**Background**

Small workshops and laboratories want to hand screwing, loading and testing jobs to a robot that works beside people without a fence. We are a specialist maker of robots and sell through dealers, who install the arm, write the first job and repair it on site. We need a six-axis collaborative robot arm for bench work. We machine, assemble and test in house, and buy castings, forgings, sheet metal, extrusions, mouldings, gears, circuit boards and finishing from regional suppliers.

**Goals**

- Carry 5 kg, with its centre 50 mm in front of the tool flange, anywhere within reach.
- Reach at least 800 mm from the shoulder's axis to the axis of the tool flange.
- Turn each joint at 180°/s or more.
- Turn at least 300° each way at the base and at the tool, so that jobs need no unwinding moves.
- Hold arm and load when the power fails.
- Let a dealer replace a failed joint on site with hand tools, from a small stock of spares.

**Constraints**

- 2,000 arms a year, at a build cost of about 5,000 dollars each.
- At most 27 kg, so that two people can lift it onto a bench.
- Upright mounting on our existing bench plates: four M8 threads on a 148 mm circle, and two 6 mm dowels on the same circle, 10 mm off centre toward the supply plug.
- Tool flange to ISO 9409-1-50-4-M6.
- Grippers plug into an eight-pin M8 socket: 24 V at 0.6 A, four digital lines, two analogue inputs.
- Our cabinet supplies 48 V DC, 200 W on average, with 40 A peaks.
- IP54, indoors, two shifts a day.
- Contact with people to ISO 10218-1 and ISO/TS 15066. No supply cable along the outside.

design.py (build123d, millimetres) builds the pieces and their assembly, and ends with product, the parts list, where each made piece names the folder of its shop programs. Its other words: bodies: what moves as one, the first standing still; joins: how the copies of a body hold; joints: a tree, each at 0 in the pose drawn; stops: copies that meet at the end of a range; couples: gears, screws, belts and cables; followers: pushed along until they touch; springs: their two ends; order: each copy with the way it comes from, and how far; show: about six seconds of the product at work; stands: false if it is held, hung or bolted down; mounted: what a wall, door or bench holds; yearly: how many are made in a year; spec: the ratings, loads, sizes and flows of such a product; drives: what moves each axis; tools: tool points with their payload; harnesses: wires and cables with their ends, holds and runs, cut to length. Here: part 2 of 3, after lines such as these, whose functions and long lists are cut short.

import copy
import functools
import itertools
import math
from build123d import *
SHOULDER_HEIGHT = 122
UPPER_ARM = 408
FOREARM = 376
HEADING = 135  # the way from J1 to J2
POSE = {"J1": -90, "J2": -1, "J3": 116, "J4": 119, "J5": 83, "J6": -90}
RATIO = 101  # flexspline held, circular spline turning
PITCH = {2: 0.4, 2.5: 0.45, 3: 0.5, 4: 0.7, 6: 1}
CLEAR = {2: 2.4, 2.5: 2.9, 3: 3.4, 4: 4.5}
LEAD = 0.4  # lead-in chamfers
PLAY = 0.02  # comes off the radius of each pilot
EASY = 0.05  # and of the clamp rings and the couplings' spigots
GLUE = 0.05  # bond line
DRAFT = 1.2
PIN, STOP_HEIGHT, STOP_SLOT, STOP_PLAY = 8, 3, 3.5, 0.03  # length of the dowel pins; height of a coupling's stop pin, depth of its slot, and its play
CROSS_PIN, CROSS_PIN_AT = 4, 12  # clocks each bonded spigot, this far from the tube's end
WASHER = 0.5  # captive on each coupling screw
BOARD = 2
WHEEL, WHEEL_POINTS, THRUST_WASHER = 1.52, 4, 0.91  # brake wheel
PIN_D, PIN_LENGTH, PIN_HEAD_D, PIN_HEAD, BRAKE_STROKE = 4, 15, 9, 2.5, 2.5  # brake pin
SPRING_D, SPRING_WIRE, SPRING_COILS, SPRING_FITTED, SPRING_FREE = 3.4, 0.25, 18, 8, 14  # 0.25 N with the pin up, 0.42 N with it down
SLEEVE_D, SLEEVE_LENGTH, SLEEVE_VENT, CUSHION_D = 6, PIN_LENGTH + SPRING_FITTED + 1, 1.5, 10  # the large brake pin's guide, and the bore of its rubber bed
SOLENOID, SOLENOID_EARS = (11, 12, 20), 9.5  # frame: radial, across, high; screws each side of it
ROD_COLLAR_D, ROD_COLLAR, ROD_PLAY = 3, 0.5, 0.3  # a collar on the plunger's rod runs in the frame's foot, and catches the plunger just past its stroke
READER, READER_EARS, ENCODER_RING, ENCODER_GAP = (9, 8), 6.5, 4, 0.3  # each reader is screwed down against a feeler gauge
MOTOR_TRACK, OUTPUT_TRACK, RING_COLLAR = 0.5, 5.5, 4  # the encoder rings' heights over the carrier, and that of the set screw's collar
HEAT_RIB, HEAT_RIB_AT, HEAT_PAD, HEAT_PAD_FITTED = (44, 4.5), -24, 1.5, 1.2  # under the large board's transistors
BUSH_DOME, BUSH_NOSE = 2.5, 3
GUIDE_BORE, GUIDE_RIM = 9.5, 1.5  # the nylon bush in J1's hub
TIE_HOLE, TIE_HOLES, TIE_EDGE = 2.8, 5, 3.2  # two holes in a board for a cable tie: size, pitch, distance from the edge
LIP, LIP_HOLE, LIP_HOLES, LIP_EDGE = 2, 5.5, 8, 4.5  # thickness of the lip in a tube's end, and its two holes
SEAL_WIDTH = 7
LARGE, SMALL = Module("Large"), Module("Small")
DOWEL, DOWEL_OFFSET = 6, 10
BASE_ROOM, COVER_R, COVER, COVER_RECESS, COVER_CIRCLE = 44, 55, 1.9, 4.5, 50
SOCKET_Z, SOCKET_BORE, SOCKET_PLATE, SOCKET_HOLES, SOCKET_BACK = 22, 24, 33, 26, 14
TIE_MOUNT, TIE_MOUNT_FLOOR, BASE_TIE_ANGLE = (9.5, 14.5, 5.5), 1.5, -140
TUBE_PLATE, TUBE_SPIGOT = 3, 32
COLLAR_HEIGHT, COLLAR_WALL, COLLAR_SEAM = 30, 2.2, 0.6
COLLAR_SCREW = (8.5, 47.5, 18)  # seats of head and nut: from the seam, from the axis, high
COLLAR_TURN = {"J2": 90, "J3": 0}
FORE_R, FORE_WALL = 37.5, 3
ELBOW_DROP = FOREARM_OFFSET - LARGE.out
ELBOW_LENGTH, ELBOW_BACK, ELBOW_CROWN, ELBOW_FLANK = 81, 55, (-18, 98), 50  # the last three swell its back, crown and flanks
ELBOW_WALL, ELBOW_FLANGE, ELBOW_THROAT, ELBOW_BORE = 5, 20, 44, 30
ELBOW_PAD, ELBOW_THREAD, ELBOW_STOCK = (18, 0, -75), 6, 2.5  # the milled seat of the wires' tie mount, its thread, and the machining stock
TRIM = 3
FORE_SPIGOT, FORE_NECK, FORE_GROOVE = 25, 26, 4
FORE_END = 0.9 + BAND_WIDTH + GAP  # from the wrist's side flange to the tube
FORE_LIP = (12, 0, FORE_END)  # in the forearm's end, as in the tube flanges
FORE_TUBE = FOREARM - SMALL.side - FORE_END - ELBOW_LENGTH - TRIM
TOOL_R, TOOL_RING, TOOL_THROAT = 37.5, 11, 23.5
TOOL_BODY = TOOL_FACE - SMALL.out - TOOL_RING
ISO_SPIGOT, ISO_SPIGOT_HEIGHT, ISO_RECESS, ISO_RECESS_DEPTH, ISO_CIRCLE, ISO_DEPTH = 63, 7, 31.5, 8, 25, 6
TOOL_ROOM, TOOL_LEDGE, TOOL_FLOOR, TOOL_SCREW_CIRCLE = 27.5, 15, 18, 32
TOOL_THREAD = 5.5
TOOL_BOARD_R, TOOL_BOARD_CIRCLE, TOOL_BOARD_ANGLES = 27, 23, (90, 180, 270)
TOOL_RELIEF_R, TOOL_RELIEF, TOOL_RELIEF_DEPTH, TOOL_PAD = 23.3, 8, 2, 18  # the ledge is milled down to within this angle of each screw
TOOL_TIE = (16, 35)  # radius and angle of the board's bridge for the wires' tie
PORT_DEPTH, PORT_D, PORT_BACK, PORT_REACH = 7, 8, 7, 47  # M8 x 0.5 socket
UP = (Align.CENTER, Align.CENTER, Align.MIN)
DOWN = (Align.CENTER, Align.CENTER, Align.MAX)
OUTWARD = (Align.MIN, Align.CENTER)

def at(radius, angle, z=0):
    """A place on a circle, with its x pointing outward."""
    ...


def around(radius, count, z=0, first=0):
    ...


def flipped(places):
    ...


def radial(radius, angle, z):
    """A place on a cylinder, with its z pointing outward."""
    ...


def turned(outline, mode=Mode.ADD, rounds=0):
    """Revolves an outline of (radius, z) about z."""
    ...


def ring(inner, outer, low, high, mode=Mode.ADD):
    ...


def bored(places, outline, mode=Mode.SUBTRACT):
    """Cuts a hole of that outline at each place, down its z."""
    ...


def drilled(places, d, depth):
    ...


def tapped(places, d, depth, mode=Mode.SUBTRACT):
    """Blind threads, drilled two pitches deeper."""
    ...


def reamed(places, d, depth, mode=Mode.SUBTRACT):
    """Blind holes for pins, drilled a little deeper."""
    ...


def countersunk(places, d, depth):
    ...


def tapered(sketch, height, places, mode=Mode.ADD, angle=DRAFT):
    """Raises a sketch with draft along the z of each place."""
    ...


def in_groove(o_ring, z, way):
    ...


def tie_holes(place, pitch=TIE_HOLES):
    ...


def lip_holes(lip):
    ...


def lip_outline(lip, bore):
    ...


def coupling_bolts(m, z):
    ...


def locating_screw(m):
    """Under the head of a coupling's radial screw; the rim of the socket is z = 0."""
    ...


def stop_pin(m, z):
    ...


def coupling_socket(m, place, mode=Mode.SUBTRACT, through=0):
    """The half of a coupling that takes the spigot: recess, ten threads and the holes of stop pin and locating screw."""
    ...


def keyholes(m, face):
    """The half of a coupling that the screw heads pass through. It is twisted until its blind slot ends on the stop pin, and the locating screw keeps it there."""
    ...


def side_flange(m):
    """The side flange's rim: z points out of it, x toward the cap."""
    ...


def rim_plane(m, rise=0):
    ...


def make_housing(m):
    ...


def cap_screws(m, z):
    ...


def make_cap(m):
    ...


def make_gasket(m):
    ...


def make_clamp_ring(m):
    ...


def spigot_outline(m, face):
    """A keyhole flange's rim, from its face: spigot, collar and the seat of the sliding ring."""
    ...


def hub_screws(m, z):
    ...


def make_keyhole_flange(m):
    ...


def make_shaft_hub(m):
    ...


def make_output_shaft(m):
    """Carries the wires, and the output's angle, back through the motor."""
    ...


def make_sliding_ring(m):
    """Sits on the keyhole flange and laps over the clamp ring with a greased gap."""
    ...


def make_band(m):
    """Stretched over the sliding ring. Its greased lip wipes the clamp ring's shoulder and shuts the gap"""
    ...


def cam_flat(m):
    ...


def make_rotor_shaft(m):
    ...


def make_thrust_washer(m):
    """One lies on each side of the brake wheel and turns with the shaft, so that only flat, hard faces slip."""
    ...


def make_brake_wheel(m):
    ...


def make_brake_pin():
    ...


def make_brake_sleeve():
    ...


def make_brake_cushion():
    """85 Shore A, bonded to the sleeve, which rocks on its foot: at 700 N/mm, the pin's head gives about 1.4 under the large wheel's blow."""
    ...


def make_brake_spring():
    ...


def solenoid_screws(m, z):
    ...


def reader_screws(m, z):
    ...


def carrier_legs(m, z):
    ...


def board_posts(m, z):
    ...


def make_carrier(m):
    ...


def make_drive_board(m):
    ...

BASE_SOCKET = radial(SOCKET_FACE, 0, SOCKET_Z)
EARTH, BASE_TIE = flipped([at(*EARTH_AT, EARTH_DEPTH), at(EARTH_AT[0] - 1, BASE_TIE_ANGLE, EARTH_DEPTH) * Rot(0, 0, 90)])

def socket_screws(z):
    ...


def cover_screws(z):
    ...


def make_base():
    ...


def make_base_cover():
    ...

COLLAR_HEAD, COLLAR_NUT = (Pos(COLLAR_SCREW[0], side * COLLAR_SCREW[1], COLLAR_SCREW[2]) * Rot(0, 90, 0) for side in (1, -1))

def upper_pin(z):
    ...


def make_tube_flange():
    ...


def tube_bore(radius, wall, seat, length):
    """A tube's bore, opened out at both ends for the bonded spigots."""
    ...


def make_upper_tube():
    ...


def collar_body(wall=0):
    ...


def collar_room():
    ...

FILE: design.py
def make_collar_half():
    """Two of these are screwed together round the tube, and cover a tube flange's screws."""
    with BuildSketch() as nut_trap:
        RegularPolygon(2.85, 6, major_radius=False)
    with BuildPart() as collar:
        add(collar_body())
        add(collar_room(), mode=Mode.SUBTRACT)
        split(bisect_by=Plane.YZ.offset(COLLAR_SEAM / 2))
        bored([COLLAR_HEAD, COLLAR_NUT], [(CLEAR[3] / 2 + 0.1, 0), (CLEAR[3] / 2 - 0.05, -COLLAR_SCREW[0])])
        bored([COLLAR_HEAD], [(3, 0), (3.6, 30)])
        tapered(nut_trap.sketch, 30, [COLLAR_NUT], Mode.SUBTRACT, -DRAFT)
    return collar.part


# Forearm; the elbow's z = 0 is the rim of its coupling, and the tube leaves along +x

ELBOW_MOUTH = Pos(ELBOW_LENGTH, 0, -ELBOW_DROP) * Rot(0, 90, 0)
ELBOW_COUPLING = Rot(0, 0, 90)
FORE_SEAT = FORE_R - FORE_WALL + 0.5 - GLUE


def forearm_pin(z):
    """On the side that faces the upper arm."""
    return radial(FORE_R, 180, z)


def bezier(points, t):
    order = len(points) - 1
    return sum((Vector(p) * (math.comb(order, k) * t**k * (1 - t) ** (order - k)) for k, p in enumerate(points)), Vector())


def elbow_body(wall=0):
    """Elliptical sections that fan round the bend from the coupling to the tube; with a wall, the room inside."""
    start, near, far = LARGE.neck, FORE_R - ELBOW_DROP, -FORE_R - ELBOW_DROP
    inside = [(start, 0, 0), (start, 0, near), (start + 2, 0, near), (start + 11, 0, near), (ELBOW_LENGTH, 0, near)]
    outside = [(-start, 0, 0), (-start, 0, -ELBOW_BACK), (ELBOW_CROWN[0], 0, -ELBOW_CROWN[1]), (start - 12, 0, far), (ELBOW_LENGTH, 0, far)]
    flank = [(0, y, 0) for y in (start, start, ELBOW_FLANK, FORE_R + 1, FORE_R)]
    with BuildPart() as body:
        for k in range(13):
            a, b, width = (bezier(points, k / 12) for points in (inside, outside, flank))
            with BuildSketch(Plane((a + b) / 2, x_dir=a - b, z_dir=(b - a).cross(Vector(0, 1, 0)))):
                with BuildLine():
                    for quarter in range(0, 360, 90):
                        EllipticalCenterArc((0, 0), (a - b).length / 2 - wall, min(width.Y, (a - b).length / 2) - wall, quarter, arc_size=90)
                make_face()
        loft()
    return body.part


@functools.cache
def elbow_room():
    """What the sand core forms."""
    with BuildPart() as room:
        add(elbow_body(ELBOW_WALL))
        turned([(ELBOW_THROAT, 1), (LARGE.neck - 1, 1), (LARGE.neck - 1, -ELBOW_FLANGE), (ELBOW_THROAT + 2, -ELBOW_FLANGE), (ELBOW_THROAT, 2 - ELBOW_FLANGE)], Mode.SUBTRACT)
        bored([Pos(ELBOW_PAD)], [(6, ELBOW_STOCK), (7, -12)])
        with BuildPart(mode=Mode.PRIVATE) as neck:
            turned([(ELBOW_BORE, 1), (ELBOW_BORE, -3), (FORE_R + 2, -22), (FORE_R + 2, 1)])
        with Locations(ELBOW_MOUTH):
            add(neck.part, mode=Mode.SUBTRACT)
            Cylinder(ELBOW_BORE, TRIM + FORE_SPIGOT, align=UP)
    return room.part


def make_elbow():
    with BuildPart() as elbow:
        add(elbow_body())
        with Locations(ELBOW_MOUTH):
            Cylinder(FORE_SEAT, TRIM + FORE_SPIGOT, align=UP)
        chamfer(elbow.edges().sort_by(Axis.X)[-1], 2 * LEAD)
        add(elbow_room(), mode=Mode.SUBTRACT)
        coupling_socket(LARGE, ELBOW_COUPLING)
        drilled(flipped([Pos(ELBOW_PAD)]), 20, ELBOW_STOCK + 1)
        tapped([Pos(ELBOW_PAD)], 3, ELBOW_THREAD)
        drilled([ELBOW_MOUTH * forearm_pin(TRIM + CROSS_PIN_AT)], CROSS_PIN, PIN + 2)
    return elbow.part


def make_trim_ring():
    with BuildPart() as trim:
        ring(FORE_SEAT + 0.1, FORE_R + 0.1, 0, TRIM)
    return trim.part


def make_forearm_tube():
    with BuildPart() as tube:
        turned(tube_bore(FORE_R, FORE_WALL, FORE_SPIGOT, FORE_TUBE) + [(FORE_R, FORE_TUBE), (FORE_R, 0)])
        drilled([forearm_pin(z) for z in (CROSS_PIN_AT, FORE_TUBE - CROSS_PIN_AT)], CROSS_PIN, PIN)
    return tube.part


def forearm_end_outline():
    """z = 0 is the rim of the wrist's side flange; the groove takes the screw heads and the spanner."""
    m, back, end = SMALL, SMALL.grip - SMALL.recess, FORE_END + FORE_SPIGOT
    return (spigot_outline(m, -m.recess) + [(FORE_NECK, back), (FORE_NECK, back + FORE_GROOVE), (m.spigot - PLAY, back + FORE_GROOVE), (m.spigot - PLAY, FORE_END),
                                            (FORE_SEAT, FORE_END), (FORE_SEAT, end - 1), (FORE_SEAT - 1, end)],
            [(FORE_NECK - 5, -m.recess), (FORE_NECK - 6, 1 - m.recess), *lip_outline(FORE_LIP, FORE_NECK - 6), (FORE_SEAT - 3, FORE_END + 6), (FORE_SEAT - 3, end)])


def make_forearm_end():
    outside, bore = forearm_end_outline()
    with BuildPart() as piece:
        turned(outside + bore[::-1])
        keyholes(SMALL, -SMALL.recess)
        drilled([forearm_pin(FORE_END + CROSS_PIN_AT)], CROSS_PIN, PIN)
        drilled(lip_holes(FORE_LIP), LIP_HOLE, LIP)
    return piece.part


# Tool end; z = 0 is the face toward the wrist on ring and body, and the face on the pads on the board

TOOL_PORT = radial(TOOL_R - 0.7, 0, -PORT_DEPTH)


def tool_screws(z):
    return around(TOOL_SCREW_CIRCLE, 12, z, 15)


def tool_board_screws(z):
    return [at(TOOL_BOARD_CIRCLE, a, z) for a in TOOL_BOARD_ANGLES]


def tool_ring_outline():
    m, pilot, end = SMALL, TOOL_ROOM - PLAY, -TOOL_RING - 1.5
    return ([(TOOL_R, 0), (TOOL_R, 0.3 - TOOL_RING), (TOOL_R - 0.3, -TOOL_RING), (pilot, -TOOL_RING), (pilot, end + LEAD), (pilot - LEAD, end)],
            [(m.spigot + LEAD, 0), (m.spigot, -LEAD), (m.spigot, -m.recess), (TOOL_THROAT, -m.recess), (TOOL_THROAT, end)])


def make_tool_ring():
    outside, bore = tool_ring_outline()
    with BuildPart() as piece:
        turned(outside + bore[::-1])
        coupling_socket(SMALL, Pos(), through=TOOL_RING - SMALL.recess)
        countersunk(tool_screws(-SMALL.recess), 2.5, TOOL_RING - SMALL.recess)
    return piece.part


def tool_body_outline():
    """Outside, the board's room and the centring recess, each from its open end."""
    spigot, step, recess = ISO_SPIGOT / 2, ISO_SPIGOT_HEIGHT - TOOL_BODY, ISO_RECESS / 2
    return ([(TOOL_R - 0.3, 0), (TOOL_R, -0.3), (TOOL_R, step + 1), (TOOL_R - 1, step), (spigot, step), (spigot, 0.5 - TOOL_BODY), (spigot - 0.5, -TOOL_BODY)],
            [(TOOL_ROOM + LEAD, 0), (TOOL_ROOM, -LEAD), (TOOL_ROOM, -TOOL_LEDGE), (TOOL_BOARD_CIRCLE - 3, -TOOL_LEDGE), (TOOL_BOARD_CIRCLE - 3, -TOOL_FLOOR), (0, -TOOL_FLOOR)],
            [(recess + 0.5, -TOOL_BODY), (recess, 0.5 - TOOL_BODY), (recess, ISO_RECESS_DEPTH - TOOL_BODY), (0, ISO_RECESS_DEPTH - TOOL_BODY)])


def ledge_reliefs():
    """First and last angle of each slot that lowers the ledge, so that the board stands on three pads, clear of its tracks."""
    return [(a + TOOL_PAD, b - TOOL_PAD) for a, b in itertools.pairwise([*TOOL_BOARD_ANGLES, TOOL_BOARD_ANGLES[0] + 360])]


def make_tool_body():
    outside, room, recess = tool_body_outline()
    with BuildPart() as body:
        turned(outside + recess + room[::-1])
        with BuildSketch(Plane.XY.offset(-TOOL_LEDGE)):
            for first, last in ledge_reliefs():
                SlotArc(Edge.make_circle(TOOL_RELIEF_R, start_angle=first, end_angle=last), TOOL_RELIEF)
        extrude(amount=TOOL_RELIEF_DEPTH, dir=(0, 0, -1), mode=Mode.SUBTRACT)
        tapped(flipped(around(ISO_CIRCLE, 4, -TOOL_BODY, 45)), 6, ISO_DEPTH)
        reamed(flipped([at(ISO_CIRCLE, 0, -TOOL_BODY)]), DOWEL, ISO_DEPTH)
        tapped(tool_screws(0), 2.5, TOOL_THREAD)
        tapped(tool_board_screws(-TOOL_LEDGE), 2.5, TOOL_THREAD)
        bored([TOOL_PORT], [(7, 1), (7, 0), (PORT_D / 2, 0), (PORT_D / 2, TOOL_ROOM - TOOL_R - 1)])
    return body.part


def tool_board_outline():
    with BuildSketch() as outline:
        Circle(TOOL_BOARD_R)
        with Locations(*tie_holes(at(*TOOL_TIE) * Rot(0, 0, 90))):
            Circle(TIE_HOLE / 2, mode=Mode.SUBTRACT)
    return outline.sketch


def make_tool_board():
    with BuildPart() as board:
        extrude(tool_board_outline(), BOARD)
        drilled(tool_board_screws(BOARD), 2.7, BOARD)
    return board.part


# Bought units


def make_flexspline(m):
    """A hat: the toothed sleeve and the brim that is clamped to the housing."""
    outer, inner, low = m.pitch_r - 0.05, m.pitch_r - 0.65, m.gear_seat - m.brim
    with BuildPart() as hat:
        turned([(inner, m.cam_at), (outer, m.cam_at), (outer, low - 0.2), (outer + 1, low + 0.8), (m.race_r + 1, low + 0.8), (m.race_r + 1, low), (m.gear_r - PLAY, low),
                (m.gear_r - PLAY, m.gear_seat - 0.5), (m.gear_r - 0.5, m.gear_seat), (m.race_r - 1, m.gear_seat), (m.race_r - 1, low + 1.4), (outer + 0.7, low + 1.4), (inner, low)])
        drilled(around(m.gear_circle, m.gear_screws, m.gear_seat), CLEAR[m.bolt], m.brim)
    return hat.part


def raceway(m, gap):
    r, middle = m.race_r + gap, m.race_at + m.race / 2
    return [(r, middle - 2.2), (r + 2.2, middle), (r, middle + 2.2), (r, m.race_at + m.race)]


def make_outer_race(m):
    with BuildPart() as race:
        turned([(m.race_r + 0.05, m.race_at), *raceway(m, 0.05), (m.gear_r - PLAY, m.race_at + m.race), (m.gear_r - PLAY, m.race_at)])
        drilled(around(m.gear_circle, m.gear_screws, m.race_at + m.race), CLEAR[m.bolt], m.race)
    return race.part


def race_threads(m):
    return flipped(around(m.spline_circle, m.spline_screws, m.race_at - 1))


def make_inner_race(m):
    with BuildPart() as race:
        turned([(m.race_r, m.race_at - 1), *raceway(m, 0), (m.pitch_r + 1, m.race_at + m.race), (m.pitch_r + 1, m.race_at - 1)])
        drilled(race_threads(m), m.bolt, m.race / 2)
    return race.part


def make_circular_spline(m):
    with BuildPart() as spline:
        ring(m.pitch_r, m.spline_r, m.spline_at, m.spline_at + m.spline)
        chamfer(spline.edges().filter_by(GeomType.CIRCLE).group_by(SortBy.RADIUS)[-1], 0.5)
        drilled(around(m.spline_circle, m.spline_screws, m.spline_at + m.spline), CLEAR[m.bolt], m.spline)
    return spline.part


def make_wave_generator(m):
    """The cam with its thin bearing, ordered with a seat for the front bearing and a bore with one flat."""
    cam, seat, bore, floor, top = m.pitch_r - 0.7, m.front[1] / 2 - 0.005, m.cam_bore / 2, m.hub_top, m.cam_at + m.spline + 1
    with BuildPart() as generator:
        turned([(seat, m.cam_at), (cam - 3.5, m.cam_at), (cam - 3.5, m.cam_at + 1), (cam - 1, m.cam_at + 1), (cam - 1, m.cam_at), (cam, m.cam_at), (cam, top), (bore + 3.5, top),
                (bore + 3.5, m.cam_hub), (bore + LEAD, m.cam_hub), (bore, m.cam_hub - LEAD), (bore, floor + 0.5), (seat - 1.5, floor + 0.4), (seat - 1.5, floor), (seat, floor)])
        with Locations((cam_flat(m) + 0.03, 0, m.cam_hub - 2.5)):
            Box(1, 0.7 * m.cam_bore, m.cam_hub - floor - 3.5, align=(Align.MIN, Align.CENTER, Align.MAX))
    return generator.part


STATOR_SLOTS, ROTOR_POLES = 18, 20


def stator_slots(m):
    with BuildSketch(Plane.XY.offset(m.stator_at)) as slots:
        with Locations(*around(m.air_r + 1, STATOR_SLOTS)):
            Rectangle(m.stator_r - m.air_r - 3.5, m.air_r / 5, align=OUTWARD)
    return slots.sketch


def make_stator(m):
    with BuildPart() as stack:
        ring(m.air_r, m.stator_r, m.stator_at, m.stator_top)
        extrude(stator_slots(m), m.stack, mode=Mode.SUBTRACT)
    return stack.part


def make_windings(m):
    with BuildPart() as windings:
        extrude(stator_slots(m), m.stack)
        for z, way in ((m.stator_at, -1), (m.stator_top, 1)):
            inner, outer, tip = m.air_r + 0.5, m.stator_r - 2.2, z + way * m.end_turns
            turned([(inner, z), (outer, z), (outer, tip - way), (outer - 1, tip), (inner + 1, tip), (inner, tip - way)])
    return windings.part


def make_magnet_rotor(m):
    with BuildPart() as rotor:
        with BuildSketch(Plane.XY.offset(m.stator_at)):
            Circle(m.air_r - 0.6)
            Circle(m.magnet_bore / 2, mode=Mode.SUBTRACT)
            with PolarLocations(m.air_r - 1, ROTOR_POLES):
                Rectangle(2.4, 0.8, mode=Mode.SUBTRACT)
        extrude(amount=m.stack)
    return rotor.part


def make_bearing_ring(sizes, outer):
    bore, outside, width = sizes
    parting = bore / 2 + 0.16 * (outside - bore)
    with BuildPart() as piece:
        ring(*((parting + 0.2, outside / 2) if outer else (bore / 2, parting)), 0, width)
        chamfer(piece.edges().filter_by(GeomType.CIRCLE).group_by(SortBy.RADIUS)[-1 if outer else 0], 0.3)
    return piece.part


def make_seal(m):
    lip, outer = m.seal[0] / 2, m.seal[1] / 2 + 0.1  # its rubber jacket is sold oversize
    with BuildPart() as seal:
        turned([(outer, 0), (outer, SEAL_WIDTH), (lip + 0.8, SEAL_WIDTH), (lip + 0.8, 4), (lip - 0.2, 2), (lip + 0.8, 1), (lip + 2.4, 1), (lip + 2.4, 5), (outer - 1.6, 5), (outer - 1.6, 0)])
    return seal.part


def make_o_ring(bore, cord):
    with BuildPart() as o_ring:
        Torus((bore + cord) / 2, cord / 2)
    return o_ring.part


def make_wave_washer(m):
    """Stands on the shaft's shoulder and presses wheel and thrust washers against the circlip."""
    inner, pitch = m.wheel_bore / 2 + 0.5, m.wave_strip + 0.05
    width, stack = m.clutch_d / 2 - inner, (m.wave_turns - 1) * pitch
    with BuildPart() as wave:
        for phase in range(0, 361, 30):
            rise = (m.wave + 0.2 - stack - m.wave_strip) * math.sin(math.radians(phase / 2)) ** 2
            with BuildSketch(Plane(at(inner, phase / m.waves, rise) * Rot(90, 0, 0))):
                Rectangle(width, m.wave_strip, align=Align.MIN)
        loft()
    with BuildPart() as washer:
        with Locations(*[place for k in range(m.wave_turns) for place in around(0, m.waves, k * pitch)]):
            add(wave.part)
        with Locations(at(inner + width / 2, 4, m.wave_strip / 2)):
            Box(width - 1, 1, stack, align=UP)
    return washer.part


def make_circlip(m):
    groove = m.clip_groove / 2
    with BuildPart() as clip:
        with BuildSketch():
            with Locations((-0.5, 0)):
                Circle(groove + 2 * m.clip)
            with Locations((groove + 1, 0)):
                RectangleRounded(5.5, 11, 1)
            Circle(groove, mode=Mode.SUBTRACT)
            Rectangle(2 * groove, 3, align=OUTWARD, mode=Mode.SUBTRACT)
            with Locations((groove + 1.8, 3.5), (groove + 1.8, -3.5)):
                Circle(1, mode=Mode.SUBTRACT)
        extrude(amount=m.clip)
    return clip.part


def make_motor_ring(m):
    bore, hub, low, track = m.rear[0] / 2, m.rear[0] / 2 + 1.2, m.rear_at + m.rear[2], m.shelf + MOTOR_TRACK
    with BuildPart() as piece:
        turned([(bore + 0.03, low), (hub, low), (hub, track), (m.encoder_r, track), (m.encoder_r, track + ENCODER_RING), (bore + 0.03, track + ENCODER_RING)])
    return piece.part


def ring_screw(m):
    return radial(m.tube_r + 3, 180, m.tube_top - RING_COLLAR / 2)


def make_output_ring(m):
    """Stands on the tail bearing's inner ring; a set screw in its collar holds it."""
    bore, foot, track = m.tail[0] / 2, m.tail_at + m.tail[2], m.shelf + OUTPUT_TRACK
    with BuildPart() as piece:
        turned([(bore, foot), (bore + 0.8, foot), (bore + 0.8, track), (m.encoder_r, track), (m.encoder_r, track + ENCODER_RING), (bore + 3, track + ENCODER_RING),
                (bore + 3, m.tube_top), (bore, m.tube_top)])
        drilled([ring_screw(m) * Pos(0, 0, 1)], 2.5, 5)
    return piece.part


def make_reader(track):
    with BuildPart() as reader:
        Box(*READER, track + ENCODER_RING, align=UP)
        with BuildSketch(Pos(1.5, 0)):
            SlotCenterToCenter(2 * READER_EARS, 5, rotation=90)
        extrude(amount=1.5)
        drilled([Pos(1.5, y, 1.5) for y in (READER_EARS, -READER_EARS)], CLEAR[2], 1.5)
    return reader.part


SOLENOID_SEAT = SMALL.shelf - SMALL.deck - PIN_HEAD - BRAKE_STROKE  # from the frame's foot, which stops the pin, up to its ears


def make_solenoid():
    with BuildPart() as frame:
        Box(*SOLENOID, align=UP)
        with Locations((0, 0, 1)):
            Box(SOLENOID[0], SOLENOID[1] - 2, SOLENOID[2] - 2, align=UP, mode=Mode.SUBTRACT)
            Cylinder(SOLENOID[0] / 2 - 0.3, SOLENOID[2] - 2, align=UP)
        with BuildSketch(Pos(-2, 0, SOLENOID_SEAT)):
            SlotCenterToCenter(2 * SOLENOID_EARS, 5, rotation=90)
        extrude(amount=1.5)
        drilled([Pos(-2, y, SOLENOID_SEAT + 1.5) for y in (SOLENOID_EARS, -SOLENOID_EARS)], CLEAR[2], 1.5)
        bored([Pos()], [(0.8, 0), (0.8, 6), (2.05, 6), (2.05, SOLENOID[2])])
        ring(0, ROD_COLLAR_D / 2 + 0.1, 0, ROD_COLLAR + BRAKE_STROKE + ROD_PLAY, Mode.SUBTRACT)
    return frame.part


def make_plunger():
    top = SOLENOID[2] + 1
    with BuildPart() as plunger:
        turned([(0, -BRAKE_STROKE), (0.75, -BRAKE_STROKE), (0.75, 6.2), (2, 6.2), (2, top), (0, top)])
        ring(0, ROD_COLLAR_D / 2, 0, ROD_COLLAR)
    return plunger.part


def make_wire_bush(m):
    """A domed grommet that snaps into the board or the hub; a cable tie round its nose grips the wires."""
    hole, bore = m.bush_hole / 2, m.bush_bore / 2
    with BuildPart() as bush:
        turned([(bore, -BOARD - 1), (hole - 0.2, -BOARD - 1), (hole + 0.7, -BOARD), (hole, -BOARD), (hole, 0), (hole + 2.5, 0), (hole + 2.5, BUSH_DOME),
                (bore + 0.8, BUSH_DOME), (bore + 0.8, BUSH_DOME + BUSH_NOSE), (bore, BUSH_DOME + BUSH_NOSE)])
        fillet(bush.edges().filter_by(GeomType.CIRCLE).group_by(SortBy.RADIUS)[-1].sort_by(Axis.Z)[-1], 2)
    return bush.part


def make_wire_guide():
    """A slotted nylon snap bush. J1's wires turn in it, and fill a fifth of its bore."""
    hole, bore, tip = LARGE.bush_hole / 2 - EASY, GUIDE_BORE / 2, -BOARD - 2
    with BuildPart() as guide:
        turned([(bore, tip), (hole - 0.3, tip), (hole + 0.35, -BOARD), (hole, -BOARD), (hole, 0), (hole + 1.5, 0), (hole + 1.5, GUIDE_RIM), (bore, GUIDE_RIM)])
        fillet(guide.edges().filter_by(GeomType.CIRCLE).group_by(SortBy.RADIUS)[0], 0.8)
        with PolarLocations(hole, 4):
            Box(4, 1, -tip, align=DOWN, mode=Mode.SUBTRACT)
    return guide.part


def make_heat_pad():
    with BuildPart() as pad:
        Box(*HEAT_RIB, HEAT_PAD, align=UP)
    return pad.part


def make_dowel(d):
    with BuildPart() as dowel:
        Cylinder(d / 2 + 0.005, PIN, align=UP)  # m6
        chamfer(dowel.edges().filter_by(GeomType.CIRCLE), d / 10)
    return dowel.part


def make_tie_mount():
    with BuildPart() as mount:
        Box(*TIE_MOUNT, align=UP)
        chamfer(mount.edges().filter_by(Axis.X).group_by(Axis.Z)[-1], 0.8)
        with Locations((0, 0, TIE_MOUNT_FLOOR + 1)):
            Box(5, 2 * TIE_MOUNT[1], 1.8, align=UP, mode=Mode.SUBTRACT)
        bored([Pos()], [(CLEAR[3] / 2, 0), (CLEAR[3] / 2, TIE_MOUNT_FLOOR), (3.1, TIE_MOUNT_FLOOR), (3.1, TIE_MOUNT[2])])
    return mount.part


def make_standoff(length):
    with BuildPart() as standoff:
        with BuildSketch():
            RegularPolygon(2.75, 6, major_radius=False, rotation=30)
        extrude(amount=length)
        Cylinder(1.5, 6, align=DOWN)
        drilled([Pos(0, 0, length)], 3, 7)
    return standoff.part


def make_base_socket():
    with BuildPart() as socket:
        with BuildSketch():
            RectangleRounded(SOCKET_PLATE, SOCKET_PLATE, 3)
        extrude(amount=2.5)
        turned([(0, -SOCKET_BACK), (SOCKET_BORE / 2 - 0.2, -SOCKET_BACK), (SOCKET_BORE / 2 - 0.2, 1), (13.5, 1), (13.5, 15), (11, 15), (11, 4), (0, 4)])
        with Locations(*around(6, 5, 4)):
            Cylinder(1, 9, align=UP)
        drilled(socket_screws(2.5), CLEAR[3], 2.5)
    return socket.part


def make_tool_socket():
    with BuildPart() as socket:
        turned([(0, -PORT_BACK), (PORT_D / 2, -PORT_BACK), (PORT_D / 2, 0), (5.5, 0), (5.5, 2), (PORT_D / 2, 2), (PORT_D / 2, 8), (2.8, 8), (2.8, 3), (0, 3)])
    return socket.part


def make_dust_cap(outside, thread, height, flutes):
    with BuildPart() as cap:
        with BuildSketch():
            Circle(outside / 2)
            with PolarLocations(outside / 2 + 0.3 * outside / flutes, flutes):
                Circle(0.8 * outside / flutes, mode=Mode.SUBTRACT)
        extrude(amount=height)
        drilled(flipped([Pos()]), thread, height - 1.5)
    return cap.part


def make_nut():
    with BuildPart() as nut:
        with BuildSketch():
            RegularPolygon(2.75, 6, major_radius=False)
            Circle(1.5, mode=Mode.SUBTRACT)
        extrude(amount=2.4)
    return nut.part


def make_earth_washer():
    with BuildPart() as washer:
        ring(2.15, 4, 0, WASHER)
    return washer.part


def shank(d, length):
    turned([(0, -length), (0.38 * d, -length), (d / 2, 0.12 * d - length), (d / 2, 0), (0, 0)])


def make_coupling_screw(m):
    flats, height = {3: (5.5, 2), 4: (7, 2.8)}[m.bolt]
    with BuildPart() as screw:
        shank(m.bolt, m.bolt_length - WASHER)
        Cylinder(m.bolt, WASHER, align=UP)
        with BuildSketch(Plane.XY.offset(WASHER)):
            RegularPolygon(flats / 2, 6, major_radius=False, rotation=30)
        extrude(amount=height)
    return screw.part


# Head diameter, head height and key
HEADS = {("ISO4762", 3): (5.5, 3, 2.5), ("ISO4762", 4): (7, 4, 3), ("ISO7380", 3): (5.7, 1.65, 2), ("ISO7046", 2.5): (5.5, 0, 0), ("ISO4026", 2.5): (0, 0, 1.3),
         ("ISO7045", 2): (4, 1.6, 0), ("ISO7045", 2.5): (5, 2.1, 0), ("ISO7045", 3): (5.6, 2.4, 0)}


def make_screw(standard, d, length):
    head, height, key = HEADS[standard, d]
    with BuildPart() as screw:
        shank(d, length)
        if standard == "ISO7046":
            turned([(0, 0), (head / 2, 0), (0, -head / 2)])
        elif head:
            crown = (0.9, 0.46) if standard == "ISO4762" else (0.35, 0.3)
            turned([(0, 0), (head / 2, 0), (head / 2, crown[0] * height), (crown[1] * head, height), (0, height)])
        with BuildSketch(Plane.XY.offset(height)):
            if key:
                RegularPolygon(key / 2, 6, major_radius=False)
            else:
                Rectangle(d, d / 4)
                Rectangle(d / 4, d)
        extrude(amount=-0.42 * d, mode=Mode.SUBTRACT)
    return screw.part


# Screws in metal take medium threadlocker; those of caps and collars a dry locking patch. Clamp and output screws are class 12.9, at 4.5 N m (M4) and 2 N m (M3);
# coupling and flange screws 10.9, at 4 and 1.3 N m, on dry faces. Flange sealant closes the base cover, both sockets and the tool ring
SCREWS = {
    **{f"{m.name} clamp screw": ("ISO4762", m.bolt, m.clamp_screw) for m in (LARGE, SMALL)},
    **{f"{m.name} output screw": ("ISO4762", m.bolt, m.output_screw) for m in (LARGE, SMALL)},
    "Locating screw": ("ISO4762", 3, 6), "Hub screw": ("ISO7046", 2.5, 6), "Carrier screw": ("ISO4762", 3, 25), "Solenoid screw": ("ISO7045", 2, 5),
    "Reader screw": ("ISO7045", 2, 5), "Board screw": ("ISO7045", 3, 6), "Large cap screw": ("ISO4762", 3, 8), "Small cap screw": ("ISO4762", 3, 8),
    "Cover screw": ("ISO7380", 3, 8), "Socket screw": ("ISO4762", 3, 8), "Earth screw": ("ISO4762", 4, 6), "Flange screw": ("ISO4762", 4, LARGE.bolt_length),
    "Collar screw": ("ISO4762", 3, 20), "Tool ring screw": ("ISO7046", 2.5, 10), "Tool board screw": ("ISO7045", 2.5, 6), "Tie mount screw": ("ISO7380", 3, 6),
    "Encoder set screw": ("ISO4026", 2.5, 3),
}


# Where everything stands

SIZE = {"J1": LARGE, "J2": LARGE, "J3": LARGE, "J4": SMALL, "J5": SMALL, "J6": SMALL}
HOUSING, OUTPUT = {}, {}  # each module's place, and that of its output with x toward the locating screw


def turn(joint, zero=0):
    return Rot(0, 0, zero + POSE[joint])


BASE = Rot(0, 0, HEADING - 180 - POSE["J1"])
OUTPUT["J1"] = BASE * Pos(0, 0, SHOULDER_HEIGHT)
HOUSING["J1"] = OUTPUT["J1"] * turn("J1", 180)
OUTPUT["J2"] = HOUSING["J1"] * side_flange(LARGE) * Pos(0, 0, LARGE.out)
HOUSING["J2"] = OUTPUT["J2"] * turn("J2")
HOUSING["J3"] = HOUSING["J2"] * Pos(UPPER_ARM, 0, 0) * Rot(0, 0, 180)
ELBOW = HOUSING["J3"] * turn("J3", 180) * Pos(0, 0, -LARGE.out)
OUTPUT["J3"] = ELBOW * ELBOW_COUPLING * Pos(0, 0, LARGE.out)
HOUSING["J4"] = ELBOW * Pos(FOREARM, 0, -ELBOW_DROP) * Rot(0, 180, 0)

for joint, following in (("J4", "J5"), ("J5", "J6")):
    OUTPUT[joint] = HOUSING[joint] * turn(joint)
    HOUSING[following] = OUTPUT[joint] * Pos(0, 0, -SMALL.out) * side_flange(SMALL).inverse()
OUTPUT["J6"] = HOUSING["J6"] * turn("J6")
SIDE = {joint: HOUSING[joint] * side_flange(m) for joint, m in SIZE.items()}
HUB = {joint: OUTPUT[joint] * Pos(0, 0, m.face) * Rot(180, 0, 0) for joint, m in SIZE.items()}
COLLAR_HALVES = [SIDE[joint] * Rot(0, 0, angle + half) for joint, angle in COLLAR_TURN.items() for half in (0, 180)]
PINNED = [*[SIDE[joint] * upper_pin(TUBE_PLATE + CROSS_PIN_AT) for joint in ("J2", "J3")],
          ELBOW * ELBOW_MOUTH * forearm_pin(TRIM + CROSS_PIN_AT), SIDE["J4"] * forearm_pin(FORE_END + CROSS_PIN_AT)]
TOOL = OUTPUT["J6"] * at(0, 180, -SMALL.out - TOOL_RING)  # its socket stands opposite the locating screw


@functools.cache
def module_parts(m):
    """Each piece of a module: what it moves with, and its places. Pieces without a size in their name serve both sizes, except those in large_only."""
    n, here = m.name, [Pos()]
    solenoid, guide = [at(*m.pin, m.shelf - SOLENOID_SEAT)], [at(*m.pin, m.deck - SLEEVE_LENGTH)]
    large_only = {"Brake sleeve": ("housing", guide), "Brake cushion": ("housing", guide), "Heat pad": ("housing", [Pos(0, HEAT_RIB_AT, m.board_at - HEAT_PAD_FITTED)])}
    return {
        **(large_only if m is LARGE else {}),
        f"{n} wire bush": ("housing", [Pos(0, 0, m.board_at + BOARD)]),
        f"{n} housing": ("housing", here),
        f"{n} cap": ("housing", here),
        f"{n} gasket": ("housing", [rim_plane(m).location]),
        f"{n} clamp ring": ("housing", here),
        f"{n} carrier": ("housing", here),
        f"{n} drive board": ("housing", [Pos(0, 0, m.board_at)]),
        f"{n} flexspline": ("housing", here),
        f"{n} outer race": ("housing", here),
        f"{n} seal": ("housing", [Pos(0, 0, m.gear_seat)]),
        f"{n} brim O-ring": ("housing", [in_groove(m.brim_ring, m.gear_seat, 1)]),
        f"{n} stator": ("housing", here),
        f"{n} windings": ("housing", here),
        f"{n} rear bearing outer": ("housing", [Pos(0, 0, m.rear_at)]),
        f"{n} post": ("housing", board_posts(m, m.shelf)),
        f"{n} standoff": ("housing", cap_screws(m, m.shelf)),
        f"{n} clamp screw": ("housing", flipped(around(m.gear_circle, m.gear_screws, m.clamp_at + m.bolt + 0.2))),
        f"{n} cap screw": ("housing", cap_screws(m, m.cap_seat)),
        "Brake solenoid": ("housing", solenoid),
        "Brake spring": ("housing", [at(*m.pin, m.deck - PIN_LENGTH - SPRING_FITTED)]),
        "Motor encoder reader": ("housing", [at(m.reader_r, m.reader_angles[0], m.shelf)]),
        "Output encoder reader": ("housing", [at(m.reader_r, m.reader_angles[1], m.shelf)]),
        "Carrier screw": ("housing", carrier_legs(m, m.shelf)),
        "Solenoid screw": ("housing", solenoid_screws(m, m.shelf + 1.5)),
        "Reader screw": ("housing", reader_screws(m, m.shelf + 1.5)),
        "Board screw": ("housing", board_posts(m, m.board_at + BOARD)),
        f"{n} keyhole flange": ("output", here),
        f"{n} shaft hub": ("output", here),
        f"{n} spline O-ring": ("output", [in_groove(m.spline_ring, m.spline_at, -1)]),
        f"{n} hub O-ring": ("output", [Pos(0, 0, m.hub_ring_at)]),
        f"{n} output shaft": ("output", here),
        f"{n} sliding ring": ("output", [Pos(0, 0, m.band_at)]),
        f"{n} band": ("output", [Pos(0, 0, m.band_at)]),
        f"{n} circular spline": ("output", here),
        f"{n} inner race": ("output", here),
        f"{n} front bearing inner": ("output", [Pos(0, 0, m.cam_at)]),
        f"{n} output encoder ring": ("output", here),
        f"{n} tail bearing inner": ("output", [Pos(0, 0, m.tail_at)]),
        f"{n} stop pin": ("output", [stop_pin(m, m.face + STOP_HEIGHT - PIN)]),
        "Encoder set screw": ("output", [ring_screw(m)]),
        f"{n} output screw": ("output", flipped(around(m.spline_circle, m.spline_screws, m.face + m.bolt + 0.2))),
        f"{n} coupling screw": ("output", coupling_bolts(m, m.face + m.grip)),
        "Locating screw": ("output", [Pos(0, 0, -m.out) * locating_screw(m)]),
        "Hub screw": ("output", hub_screws(m, m.face)),
        f"{n} rotor shaft": ("rotor", here),
        f"{n} brake wheel": ("rotor", [Pos(0, 0, m.wheel_at)]),
        f"{n} magnet rotor": ("rotor", here),
        f"{n} wave generator": ("rotor", here),
        f"{n} front bearing outer": ("rotor", [Pos(0, 0, m.cam_at)]),
        f"{n} rear bearing inner": ("rotor", [Pos(0, 0, m.rear_at)]),
        f"{n} tail bearing outer": ("rotor", [Pos(0, 0, m.tail_at)]),
        f"{n} wave washer": ("rotor", [Pos(0, 0, m.wave_at)]),
        f"{n} thrust washer": ("rotor", [Pos(0, 0, m.wheel_at + z) for z in (-THRUST_WASHER, WHEEL)]),
        f"{n} circlip": ("rotor", [Pos(0, 0, m.clip_at)]),
        f"{n} motor encoder ring": ("rotor", here),
        "Brake pin": ("pin", [at(*m.pin, m.deck)]),
        "Solenoid plunger": ("plunger", solenoid),
    }


def in_modules(piece, shape=None):
    """The piece's copies in all the modules that have it; a screw is made from its name."""
    shape, found = shape or screw(piece), []
    for joint, m in SIZE.items():
        role, places = module_parts(m).get(piece, ("", []))
        found += [(OUTPUT if role == "output" else HOUSING)[joint] * place * shape for place in places]
    return found


@functools.cache
def screw(piece):
    return make_screw(*SCREWS[piece])


if __name__ == "__main__":
    tube_flange, collar_half, nut = make_tube_flange(), make_collar_half(), make_nut()
    tie_mount, wrist_screw = make_tie_mount(), make_coupling_screw(SMALL)
    arm_ends = (SIDE["J2"], SIDE["J3"])
    assembly = Compound(children=[
        BASE * make_base(),  # Base-1
        BASE * Pos(0, 0, COVER_RECESS - COVER) * make_base_cover(),  # Base cover-1
        *[BASE * p * screw("Cover screw") for p in cover_screws(COVER_RECESS - COVER)],  # Cover screw
        BASE * BASE_SOCKET * make_base_socket(),  # Base socket-1
        BASE * BASE_SOCKET * Pos(0, 0, 6) * make_dust_cap(34, 27, 10.5, 16),  # Base socket cap-1
        *[BASE * BASE_SOCKET * p * screw("Socket screw") for p in socket_screws(2.5)],  # Socket screw
        BASE * EARTH * make_earth_washer(),  # Earth washer-1
        BASE * EARTH * Pos(0, 0, WASHER + 0.8) * screw("Earth screw"),  # Earth screw-1
        BASE * BASE_TIE * tie_mount,  # Tie mount-1
        BASE * BASE_TIE * Pos(0, 0, TIE_MOUNT_FLOOR) * screw("Tie mount screw"),  # Tie mount screw-1
        *in_modules("Large housing", make_housing(LARGE)),  # Large housing
        *in_modules("Large cap", make_cap(LARGE)),  # Large cap
        *in_modules("Large gasket", make_gasket(LARGE)),  # Large gasket
        *in_modules("Large clamp ring", make_clamp_ring(LARGE)),  # Large clamp ring
        *in_modules("Large keyhole flange", make_keyhole_flange(LARGE)),  # Large keyhole flange
        *in_modules("Large shaft hub", make_shaft_hub(LARGE)),  # Large shaft hub
        *in_modules("Large output shaft", make_output_shaft(LARGE)),  # Large output shaft
        *in_modules("Large sliding ring", make_sliding_ring(LARGE)),  # Large sliding ring
        *in_modules("Large band", make_band(LARGE)),  # Large band
        *in_modules("Large rotor shaft", make_rotor_shaft(LARGE)),  # Large rotor shaft
        *in_modules("Large brake wheel", make_brake_wheel(LARGE)),  # Large brake wheel
        *in_modules("Large carrier", make_carrier(LARGE)),  # Large carrier
        *in_modules("Large drive board", make_drive_board(LARGE)),  # Large drive board
        *in_modules("Large flexspline", make_flexspline(LARGE)),  # Large flexspline
        *in_modules("Large outer race", make_outer_race(LARGE)),  # Large outer race
        *in_modules("Large inner race", make_inner_race(LARGE)),  # Large inner race
        *in_modules("Large circular spline", make_circular_spline(LARGE)),  # Large circular spline
        *in_modules("Large wave generator", make_wave_generator(LARGE)),  # Large wave generator
        *in_modules("Large seal", make_seal(LARGE)),  # Large seal
        *in_modules("Large brim O-ring", make_o_ring(*LARGE.brim_ring)),  # Large brim O-ring
        *in_modules("Large spline O-ring", make_o_ring(*LARGE.spline_ring)),  # Large spline O-ring
        *in_modules("Large hub O-ring", make_o_ring(*LARGE.hub_ring)),  # Large hub O-ring
        *in_modules("Large stator", make_stator(LARGE)),  # Large stator
        *in_modules("Large windings", make_windings(LARGE)),  # Large windings
        *in_modules("Large magnet rotor", make_magnet_rotor(LARGE)),  # Large magnet rotor
        *in_modules("Large front bearing inner", make_bearing_ring(LARGE.front, outer=False)),  # Large front bearing inner
        *in_modules("Large front bearing outer", make_bearing_ring(LARGE.front, outer=True)),  # Large front bearing outer
        *in_modules("Large rear bearing inner", make_bearing_ring(LARGE.rear, outer=False)),  # Large rear bearing inner
        *in_modules("Large rear bearing outer", make_bearing_ring(LARGE.rear, outer=True)),  # Large rear bearing outer
        *in_modules("Large tail bearing inner", make_bearing_ring(LARGE.tail, outer=False)),  # Large tail bearing inner
        *in_modules("Large tail bearing outer", make_bearing_ring(LARGE.tail, outer=True)),  # Large tail bearing outer
        *in_modules("Large thrust washer", make_thrust_washer(LARGE)),  # Large thrust washer
        *in_modules("Large wave washer", make_wave_washer(LARGE)),  # Large wave washer
        *in_modules("Large circlip", make_circlip(LARGE)),  # Large circlip
        *in_modules("Large motor encoder ring", make_motor_ring(LARGE)),  # Large motor encoder ring
        *in_modules("Large output encoder ring", make_output_ring(LARGE)),  # Large output encoder ring
        *in_modules("Large wire bush", make_wire_bush(LARGE)),  # Large wire bush
        *[HUB[joint] * make_wire_bush(LARGE) for joint in ("J2", "J3")],  # Large wire bush
        HUB["J1"] * make_wire_guide(),  # Wire guide-1
        *in_modules("Large post", make_standoff(LARGE.post)),  # Large post
        *in_modules("Large standoff", make_standoff(LARGE.standoff)),  # Large standoff
        *in_modules("Large clamp screw"),  # Large clamp screw
        *in_modules("Large output screw"),  # Large output screw
        *in_modules("Large coupling screw", make_coupling_screw(LARGE)),  # Large coupling screw
        *in_modules("Large stop pin", make_dowel(LARGE.bolt)),  # Large stop pin
        *in_modules("Large cap screw"),  # Large cap screw
        *in_modules("Small housing", make_housing(SMALL)),  # Small housing
        *in_modules("Small cap", make_cap(SMALL)),  # Small cap
        *in_modules("Small gasket", make_gasket(SMALL)),  # Small gasket
        *in_modules("Small clamp ring", make_clamp_ring(SMALL)),  # Small clamp ring
        *in_modules("Small keyhole flange", make_keyhole_flange(SMALL)),  # Small keyhole flange
        *in_modules("Small shaft hub", make_shaft_hub(SMALL)),  # Small shaft hub
        *in_modules("Small output shaft", make_output_shaft(SMALL)),  # Small output shaft
        *in_modules("Small sliding ring", make_sliding_ring(SMALL)),  # Small sliding ring
        *in_modules("Small band", make_band(SMALL)),  # Small band
        *in_modules("Small rotor shaft", make_rotor_shaft(SMALL)),  # Small rotor shaft
        *in_modules("Small brake wheel", make_brake_wheel(SMALL)),  # Small brake wheel
        *in_modules("Small carrier", make_carrier(SMALL)),  # Small carrier
        *in_modules("Small drive board", make_drive_board(SMALL)),  # Small drive board
        *in_modules("Small flexspline", make_flexspline(SMALL)),  # Small flexspline
        *in_modules("Small outer race", make_outer_race(SMALL)),  # Small outer race
        *in_modules("Small inner race", make_inner_race(SMALL)),  # Small inner race
        *in_modules("Small circular spline", make_circular_spline(SMALL)),  # Small circular spline
        *in_modules("Small wave generator", make_wave_generator(SMALL)),  # Small wave generator
        *in_modules("Small seal", make_seal(SMALL)),  # Small seal
        *in_modules("Small brim O-ring", make_o_ring(*SMALL.brim_ring)),  # Small brim O-ring
        *in_modules("Small spline O-ring", make_o_ring(*SMALL.spline_ring)),  # Small spline O-ring
        *in_modules("Small hub O-ring", make_o_ring(*SMALL.hub_ring)),  # Small hub O-ring
        *in_modules("Small stator", make_stator(SMALL)),  # Small stator
        *in_modules("Small windings", make_windings(SMALL)),  # Small windings
        *in_modules("Small magnet rotor", make_magnet_rotor(SMALL)),  # Small magnet rotor
        *in_modules("Small front bearing inner", make_bearing_ring(SMALL.front, outer=False)),  # Small front bearing inner
        *in_modules("Small front bearing outer", make_bearing_ring(SMALL.front, outer=True)),  # Small front bearing outer
        *in_modules("Small rear bearing inner", make_bearing_ring(SMALL.rear, outer=False)),  # Small rear bearing inner
        *in_modules("Small rear bearing outer", make_bearing_ring(SMALL.rear, outer=True)),  # Small rear bearing outer
        *in_modules("Small tail bearing inner", make_bearing_ring(SMALL.tail, outer=False)),  # Small tail bearing inner
        *in_modules("Small tail bearing outer", make_bearing_ring(SMALL.tail, outer=True)),  # Small tail bearing outer
        *in_modules("Small thrust washer", make_thrust_washer(SMALL)),  # Small thrust washer
        *in_modules("Small wave washer", make_wave_washer(SMALL)),  # Small wave washer
        *in_modules("Small circlip", make_circlip(SMALL)),  # Small circlip
        *in_modules("Small motor encoder ring", make_motor_ring(SMALL)),  # Small motor encoder ring
        *in_modules("Small output encoder ring", make_output_ring(SMALL)),  # Small output encoder ring
        *in_modules("Small wire bush", make_wire_bush(SMALL)),  # Small wire bush
        *[HUB[joint] * make_wire_bush(SMALL) for joint in ("J4", "J5", "J6")],  # Small wire bush
        *in_modules("Small post", make_standoff(SMALL.post)),  # Small post
        *in_modules("Small standoff", make_standoff(SMALL.standoff)),  # Small standoff
        *in_modules("Small clamp screw"),  # Small clamp screw
        *in_modules("Small output screw"),  # Small output screw
        *in_modules("Small coupling screw", wrist_screw),  # Small coupling screw
        *in_modules("Small stop pin", make_dowel(SMALL.bolt)),  # Small stop pin
        *in_modules("Small cap screw"),  # Small cap screw
        *in_modules("Brake pin", make_brake_pin()),  # Brake pin
        *in_modules("Brake sleeve", make_brake_sleeve()),  # Brake sleeve
        *in_modules("Brake cushion", make_brake_cushion()),  # Brake cushion
        *in_modules("Brake spring", make_brake_spring()),  # Brake spring
        *in_modules("Brake solenoid", make_solenoid()),  # Brake solenoid
        *in_modules("Solenoid plunger", make_plunger()),  # Solenoid plunger
        *in_modules("Motor encoder reader", make_reader(MOTOR_TRACK)),  # Motor encoder reader
        *in_modules("Output encoder reader", make_reader(OUTPUT_TRACK)),  # Output encoder reader
        *in_modules("Heat pad", make_heat_pad()),  # Heat pad
        *in_modules("Encoder set screw"),  # Encoder set screw
        *in_modules("Locating screw"),  # Locating screw
        *in_modules("Hub screw"),  # Hub screw
        *in_modules("Carrier screw"),  # Carrier screw
        *in_modules("Solenoid screw"),  # Solenoid screw
        *in_modules("Reader screw"),  # Reader screw
        *in_modules("Board screw"),  # Board screw
        *[end * tube_flange for end in arm_ends],  # Tube flange
        SIDE["J2"] * Pos(0, 0, TUBE_PLATE) * make_upper_tube(),  # Upper tube-1
        *[end * p * screw("Flange screw") for end in arm_ends for p in coupling_bolts(LARGE, TUBE_PLATE)],  # Flange screw
        *[end * stop_pin(LARGE, STOP_HEIGHT - PIN - LARGE.recess) * make_dowel(LARGE.bolt) for end in arm_ends],  # Large stop pin
        *[place * Pos(0, 0, -PIN) * make_dowel(CROSS_PIN) for place in PINNED],  # Cross pin
        *[place * collar_half for place in COLLAR_HALVES],  # Collar half
        *[place * COLLAR_HEAD * screw("Collar screw") for place in COLLAR_HALVES],  # Collar screw
        *[place * COLLAR_NUT * nut for place in COLLAR_HALVES],  # Collar nut
        *[SIDE[j] * locating_screw(SIZE[j]) * screw("Locating screw") for j in ("J2", "J3", "J4")],  # Locating screw
        ELBOW * make_elbow(),  # Elbow-1
        ELBOW * Pos(ELBOW_PAD) * tie_mount,  # Tie mount-2
        ELBOW * Pos(ELBOW_PAD) * Pos(0, 0, TIE_MOUNT_FLOOR) * screw("Tie mount screw"),  # Tie mount screw-2
        ELBOW * ELBOW_MOUTH * make_trim_ring(),  # Trim ring-1
        ELBOW * ELBOW_MOUTH * Pos(0, 0, TRIM) * make_forearm_tube(),  # Forearm tube-1
        SIDE["J4"] * make_forearm_end(),  # Forearm end-1
        SIDE["J4"] * Pos(0, 0, SMALL.band_at + SMALL.out) * make_sliding_ring(SMALL),  # Small sliding ring
        SIDE["J4"] * Pos(0, 0, SMALL.band_at + SMALL.out) * make_band(SMALL),  # Small band
        SIDE["J4"] * stop_pin(SMALL, STOP_HEIGHT - PIN - SMALL.recess) * make_dowel(SMALL.bolt),  # Small stop pin
        *[SIDE["J4"] * p * wrist_screw for p in coupling_bolts(SMALL, SMALL.grip - SMALL.recess)],  # Small coupling screw
        OUTPUT["J6"] * Pos(0, 0, -SMALL.out) * make_tool_ring(),  # Tool ring-1
        TOOL * make_tool_body(),  # Tool flange-1
        *[TOOL * p * screw("Tool ring screw") for p in tool_screws(TOOL_RING - SMALL.recess)],  # Tool ring screw
        TOOL * Pos(0, 0, -TOOL_LEDGE) * make_tool_board(),  # Tool board-1
        *[TOOL * p * screw("Tool board screw") for p in tool_board_screws(BOARD - TOOL_LEDGE)],  # Tool board screw
        TOOL * TOOL_PORT * make_tool_socket(),  # Tool socket-1
        TOOL * TOOL_PORT * Pos(0, 0, 2) * make_dust_cap(12, PORT_D, PORT_REACH - TOOL_PORT.position.X - 2, 36),  # Tool socket cap-1
    ])


# The product


def point(place):
    return [round(v, 3) for v in place.position]


def way(place, x=0, y=0, z=1):
    """A direction of that place, in the product's frame."""
    return [round(v, 6) for v in (place * Pos(x, y, z)).position - place.position]


def numbered(piece, count, first=1):
    return [f"{piece}-{k}" for k in range(first, first + count)]


def copies(joint, *kinds):
    """The names of those pieces' copies in one module; a kind in small letters takes the module's size."""
    names = []
    for kind in kinds:
        piece = f"{SIZE[joint].name} {kind}" if kind[0].islower() else kind
        count = len(module_parts(SIZE[joint])[piece][1])
        before = sum(j < joint and piece in module_parts(m) for j, m in SIZE.items())
        names += numbered(piece, count, before * count + 1)
    return names


def one(joint, kind):
    return copies(joint, kind)[0]


def thread(place, d, depth, male=False, pitch=None):
    return {"male": male, "d": d, "pitch": pitch or PITCH[d], "from": point(place), "to": point(place * Pos(0, 0, -depth))}


def made(name, material, finish, **more):
    return {name: {"folder": name.lower().replace(" ", "_"), "material": material, "finish": finish, **more}}


def bought(name, sold_as, material, finish, grams, **more):
    return {name: {"bought": sold_as, "material": material, "finish": finish, "grams": grams, **more}}


ORANGE, ANODISED, CHARCOAL = "#ee7f22 paint", "#161719 anodised", "#1c1d1f plastic"
ALUMINIUM = "aluminium 6061-T6"


def module_pieces(m):
    def size(large, small):
        return large if m is LARGE else small

    n = m.name
    reducer = f"strain wave reducer, hat unit {size(25, 14)} with sealed crossed roller bearing, {RATIO} to 1, {m.rated} N m mean, {m.peak} N m peak, {size(369, 70)} N m momentary"
    motor = f"frameless torque motor {2 * m.stator_r:g} x {m.stack}, bore {m.magnet_bore}, 48 V, {m.motor_rpm} rpm unloaded, {m.motor_torque} N m at {m.amps} A"
    wave = f"nested wave spring washer {m.wheel_bore + 1} x {m.clutch_d}, {m.wave_turns} turns of {m.wave_strip}, {m.waves} waves, free {m.wave + m.clutch_travel:g}, {m.clutch_force} N at {m.wave}"
    tail = "thin ball bearing {} ZZ, {} x {} x {}".format(m.tail_name, *m.tail)
    pieces = {
        **made(f"{n} housing", "aluminium A380", ORANGE),
        **made(f"{n} cap", "PC-ABS", CHARCOAL),
        **made(f"{n} gasket", "foam", "black foam"),
        **made(f"{n} clamp ring", ALUMINIUM, size(ORANGE, ANODISED)),
        **made(f"{n} keyhole flange", "steel C45", "blackened steel"),
        **made(f"{n} shaft hub", "stainless steel 303", "stainless steel"),
        **made(f"{n} output shaft", "stainless steel 304", "stainless steel"),
        **made(f"{n} sliding ring", "acetal (POM)", "black plastic", flexible=True),
        **made(f"{n} band", "rubber NBR", "black rubber"),
        **made(f"{n} rotor shaft", "steel C45", "steel"),
        **made(f"{n} brake wheel", "spring steel", "steel"),
        **made(f"{n} thrust washer", "spring steel", "steel"),
        **made(f"{n} carrier", "aluminium A380", "aluminium"),
        **made(f"{n} drive board", "FR4", "green"),
        **bought(f"{n} flexspline", reducer, "alloy steel", "bright steel", size(150, 45)),
        **bought(f"{n} outer race", reducer, "bearing steel", "bright steel", size(450, 150)),
        **bought(f"{n} inner race", reducer, "bearing steel", "bright steel", size(430, 135), threads=[thread(p, m.bolt, m.race / 2) for p in race_threads(m)]),
        **bought(f"{n} circular spline", reducer, "cast iron", "grey steel", size(160, 45)),
        **bought(f"{n} wave generator", reducer, "bearing steel", "bright steel", size(160, 40)),
        **bought(f"{n} stator", motor, "electrical steel", "grey steel", size(290, 69)),
        **bought(f"{n} windings", motor, "copper wire", "copper", size(170, 43)),
        **bought(f"{n} magnet rotor", motor, "steel ring with neodymium magnets", "nickel", size(191, 49)),
        **bought(f"{n} seal", f"rotary shaft seal {m.seal[0]} x {m.seal[1]} x {SEAL_WIDTH}, type A, nbr", "rubber", "black rubber", size(16, 7.4)),
        **bought(f"{n} wave washer", wave, "spring steel", "bright steel", size(9.3, 0.9), flexible=True),
        **bought(f"{n} tail bearing inner", tail, "bearing steel", "bright steel", size(1.5, 0.7)),
        **bought(f"{n} tail bearing outer", tail, "bearing steel", "bright steel", size(2.5, 1.2)),
        **bought(f"{n} circlip", f"shaft circlip DIN 471 {m.wheel_bore} x {m.clip}", "spring steel", "blackened spring steel", size(3.3, 1.3), flexible=True),
        **bought(f"{n} motor encoder ring", f"magnetic encoder ring {2 * m.encoder_r}, bore {m.rear[0]}, incremental", "steel", "grey steel", size(22, 10)),
        **bought(f"{n} output encoder ring", f"magnetic encoder ring {2 * m.encoder_r}, bore {m.tail[0]}, two tracks, absolute", "steel", "grey steel", size(33, 17),
                 threads=[thread(ring_screw(m), 2.5, 3)]),
        **bought(f"{n} wire bush", f"sleeved rubber grommet for a {m.bush_hole} mm hole, bore {m.bush_bore}, {BOARD} mm panel, nbr", "rubber", "black rubber", size(0.7, 0.3)),
        **bought(f"{n} coupling screw", f"hexagon screw M{m.bolt}x{m.bolt_length} with captive washer, class 10.9", "steel", "blackened steel", size(2.3, 1),
                 threads=[thread(Pos(), m.bolt, m.bolt_length - WASHER, male=True)]),
    }
    for kind, length, metal in (("post", m.post, "brass"), ("standoff", m.standoff, "steel")):
        pieces |= bought(f"{n} {kind}", f"male-female hexagon standoff M3 x {length} + 6, 5.5 across flats, {metal}", metal, "nickel", round(0.21 * length, 1),
                         threads=[thread(Pos(), 3, 6, male=True), thread(Pos(0, 0, length), 3, 7)])
    for kind, number in (("front", m.front_name), ("rear", m.rear_name)):
        pieces |= {f"{n} {kind} bearing {part}": {"bought": f"BEARING {number}"} for part in ("inner", "outer")}  # sealed on both sides
    for kind, sizes in (("brim", m.brim_ring), ("spline", m.spline_ring), ("hub", m.hub_ring)):
        pieces[f"{n} {kind} O-ring"] = {"bought": "ORING {}x{}".format(*sizes), "material": "rubber NBR", "finish": "black rubber"}
    return pieces


SOLENOID_UNIT = "open-frame push solenoid with captive plunger, 24 V, 3 W, frame 20 x 12 x 11, 0.6 N at 4 mm"  # pulled in on 48 V for 0.1 s, then held at a quarter duty, 0.75 W
BLACK_SCREWS = ("clamp", "output", "Locating", "Small cap", "Collar", "Flange", "set")
pieces = {
    **module_pieces(LARGE),
    **module_pieces(SMALL),
    **made("Brake pin", "case-hardening steel 16MnCr5", "steel"),
    **made("Brake sleeve", "free-cutting steel 11SMnPb30", "steel"),
    **made("Brake cushion", "rubber NBR", "black rubber"),
    **made("Brake spring", "spring steel", "steel"),
    **made("Base", ALUMINIUM, ANODISED),
    **made("Base cover", "aluminium 5052-H32", ANODISED),
    **made("Tube flange", ALUMINIUM, "aluminium"),
    **made("Upper tube", ALUMINIUM, ORANGE),
    **made("Collar half", "PC-ABS", CHARCOAL),
    **made("Elbow", "aluminium A356", ORANGE),
    **made("Trim ring", "acetal (POM)", "black plastic"),
    **made("Forearm tube", ALUMINIUM, ORANGE),
    **made("Forearm end", ALUMINIUM, ANODISED),
    **made("Tool ring", ALUMINIUM, ANODISED),
    **made("Tool flange", ALUMINIUM, ANODISED),
    **made("Tool board", "FR4", "green"),
    **bought("Brake solenoid", SOLENOID_UNIT, "zinc steel", "zinc steel", 6),
    **bought("Solenoid plunger", SOLENOID_UNIT, "nickel-plated steel", "steel", 0.9),
    **bought("Heat pad", "thermal gap pad {} x {} x {}, 3 W/mK, adhesive on one side".format(*HEAT_RIB, HEAT_PAD), "silicone", "grey rubber", 0.8),
    **{name: {"bought": f"ISO2338 {d}x{PIN}", "finish": "stainless steel"} for name, d in (("Large stop pin", LARGE.bolt), ("Small stop pin", SMALL.bolt), ("Cross pin", CROSS_PIN))},
    **bought("Motor encoder reader", "magnetic encoder reader, incremental A B Z, 3.3 V", "PBT", "black plastic", 2),
    **bought("Output encoder reader", "magnetic encoder reader, absolute 19 bit, SPI, 3.3 V", "PBT", "black plastic", 3),
    **bought("Base socket", "circular flange socket M27x1.5, 5 pins, 250 V, 25 A, IP67", "zinc", "nickel", 45, threads=[thread(Pos(0, 0, 15), 27, 10, True, 1.5)]),
    **bought("Base socket cap", "threaded dust cap M27 x 1.5", "aluminium", "nickel", 12, threads=[thread(Rot(180, 0, 0), 27, 9, False, 1.5)]),
    **bought("Earth washer", "serrated lock washer 4.3 x 8", "spring steel", "zinc steel", 0.1),
    "Collar nut": {"bought": "ISO4032 M3", "finish": "blackened steel"},
    **bought("Wire guide", f"nylon snap bush for a {LARGE.bush_hole} mm hole, bore {GUIDE_BORE}, {BOARD} mm panel", "PA6", "black plastic", 0.3),
    **bought("Tie mount", "saddle mount for cable ties to 4.8 mm, 3.4 mm hole", "PA6", "white plastic", 0.5),
    **bought("Tool socket", "circular connector M8 A, 8 pins, panel, front mount, 30 V, 1.5 A", "brass", "nickel", 5,
             threads=[thread(Pos(), PORT_D, PORT_BACK, True, 0.5), thread(Pos(0, 0, 8), PORT_D, 6, True, 1)]),
    **bought("Tool socket cap", "knurled threaded dust cap M8 x 1", "aluminium", "aluminium", 1.5, threads=[thread(Rot(180, 0, 0), PORT_D, 6.7, False, 1)]),
    **{name: {"bought": "{} M{}x{}".format(*sizes), "finish": "blackened steel" if any(word in name for word in BLACK_SCREWS) else "stainless steel"} for name, sizes in SCREWS.items()},
}
for name, grams in (("Hub screw", 0.25), ("Tool ring screw", 0.35)):
    _, d, length = SCREWS[name]
    pieces |= bought(name, f"countersunk screw with cross recess M{d}x{length}, ISO 7046", "stainless steel", "stainless steel", grams, threads=[thread(Pos(), d, length, male=True)])

# The link that each module's housing and output belong to
LINKS = {"J1": ("shoulder", "base"), "J2": ("upper arm", "shoulder"), "J3": ("upper arm", "forearm"),
         "J4": ("forearm", "wrist 1"), "J5": ("wrist 1", "wrist 2"), "J6": ("wrist 2", "tool")}
HUB_BUSH = dict(zip(SIZE, ["Wire guide-1", *numbered("Large wire bush", 2, 4), *numbered("Small wire bush", 3, 4)]))
WRIST_SCREWS = numbered("Small coupling screw", 10, 31)
bodies = {
    "base": ["Base-1"],
    "shoulder": [],
    "upper arm": ["Upper tube-1", *numbered("Tube flange", 2), *numbered("Flange screw", 20), *numbered("Locating screw", 2, 7), *numbered("Large stop pin", 2, 4),
                  *numbered("Cross pin", 2), *numbered("Collar half", 4), *numbered("Collar screw", 4), *numbered("Collar nut", 4)],
    "forearm": ["Elbow-1", "Trim ring-1", "Forearm tube-1", "Forearm end-1", "Small sliding ring-4", "Small band-4", "Locating screw-9", *WRIST_SCREWS,
                "Small stop pin-4", *numbered("Cross pin", 2, 3), "Tie mount-2", "Tie mount screw-2"],
    "wrist 1": [],
    "wrist 2": [],
    "tool": ["Tool flange-1", "Tool ring-1", "Tool board-1", "Tool socket-1", "Tool socket cap-1", *numbered("Tool ring screw", 12), *numbered("Tool board screw", 3)],
}
joins = [["Tube flange-1", "Upper tube-1", "glue"], ["Tube flange-2", "Upper tube-1", "glue"], ["Forearm tube-1", "Elbow-1", "glue"], ["Forearm end-1", "Forearm tube-1", "glue"]]
joins += [[half, "Upper tube-1", "clamp"] for half in numbered("Collar half", 4)]
SPIGOTS = ("Tube flange-1", "Tube flange-2", "Elbow-1", "Forearm end-1")
SOCKETS = {"Large": ("Base-1", "Large housing-1", "Elbow-1", "Large housing-2", "Large housing-3"), "Small": ("Small housing-2", "Small housing-3", "Tool ring-1", "Small housing-1")}
joins += [[f"Cross pin-{k}", spigot, "press"] for k, spigot in enumerate(SPIGOTS, 1)]
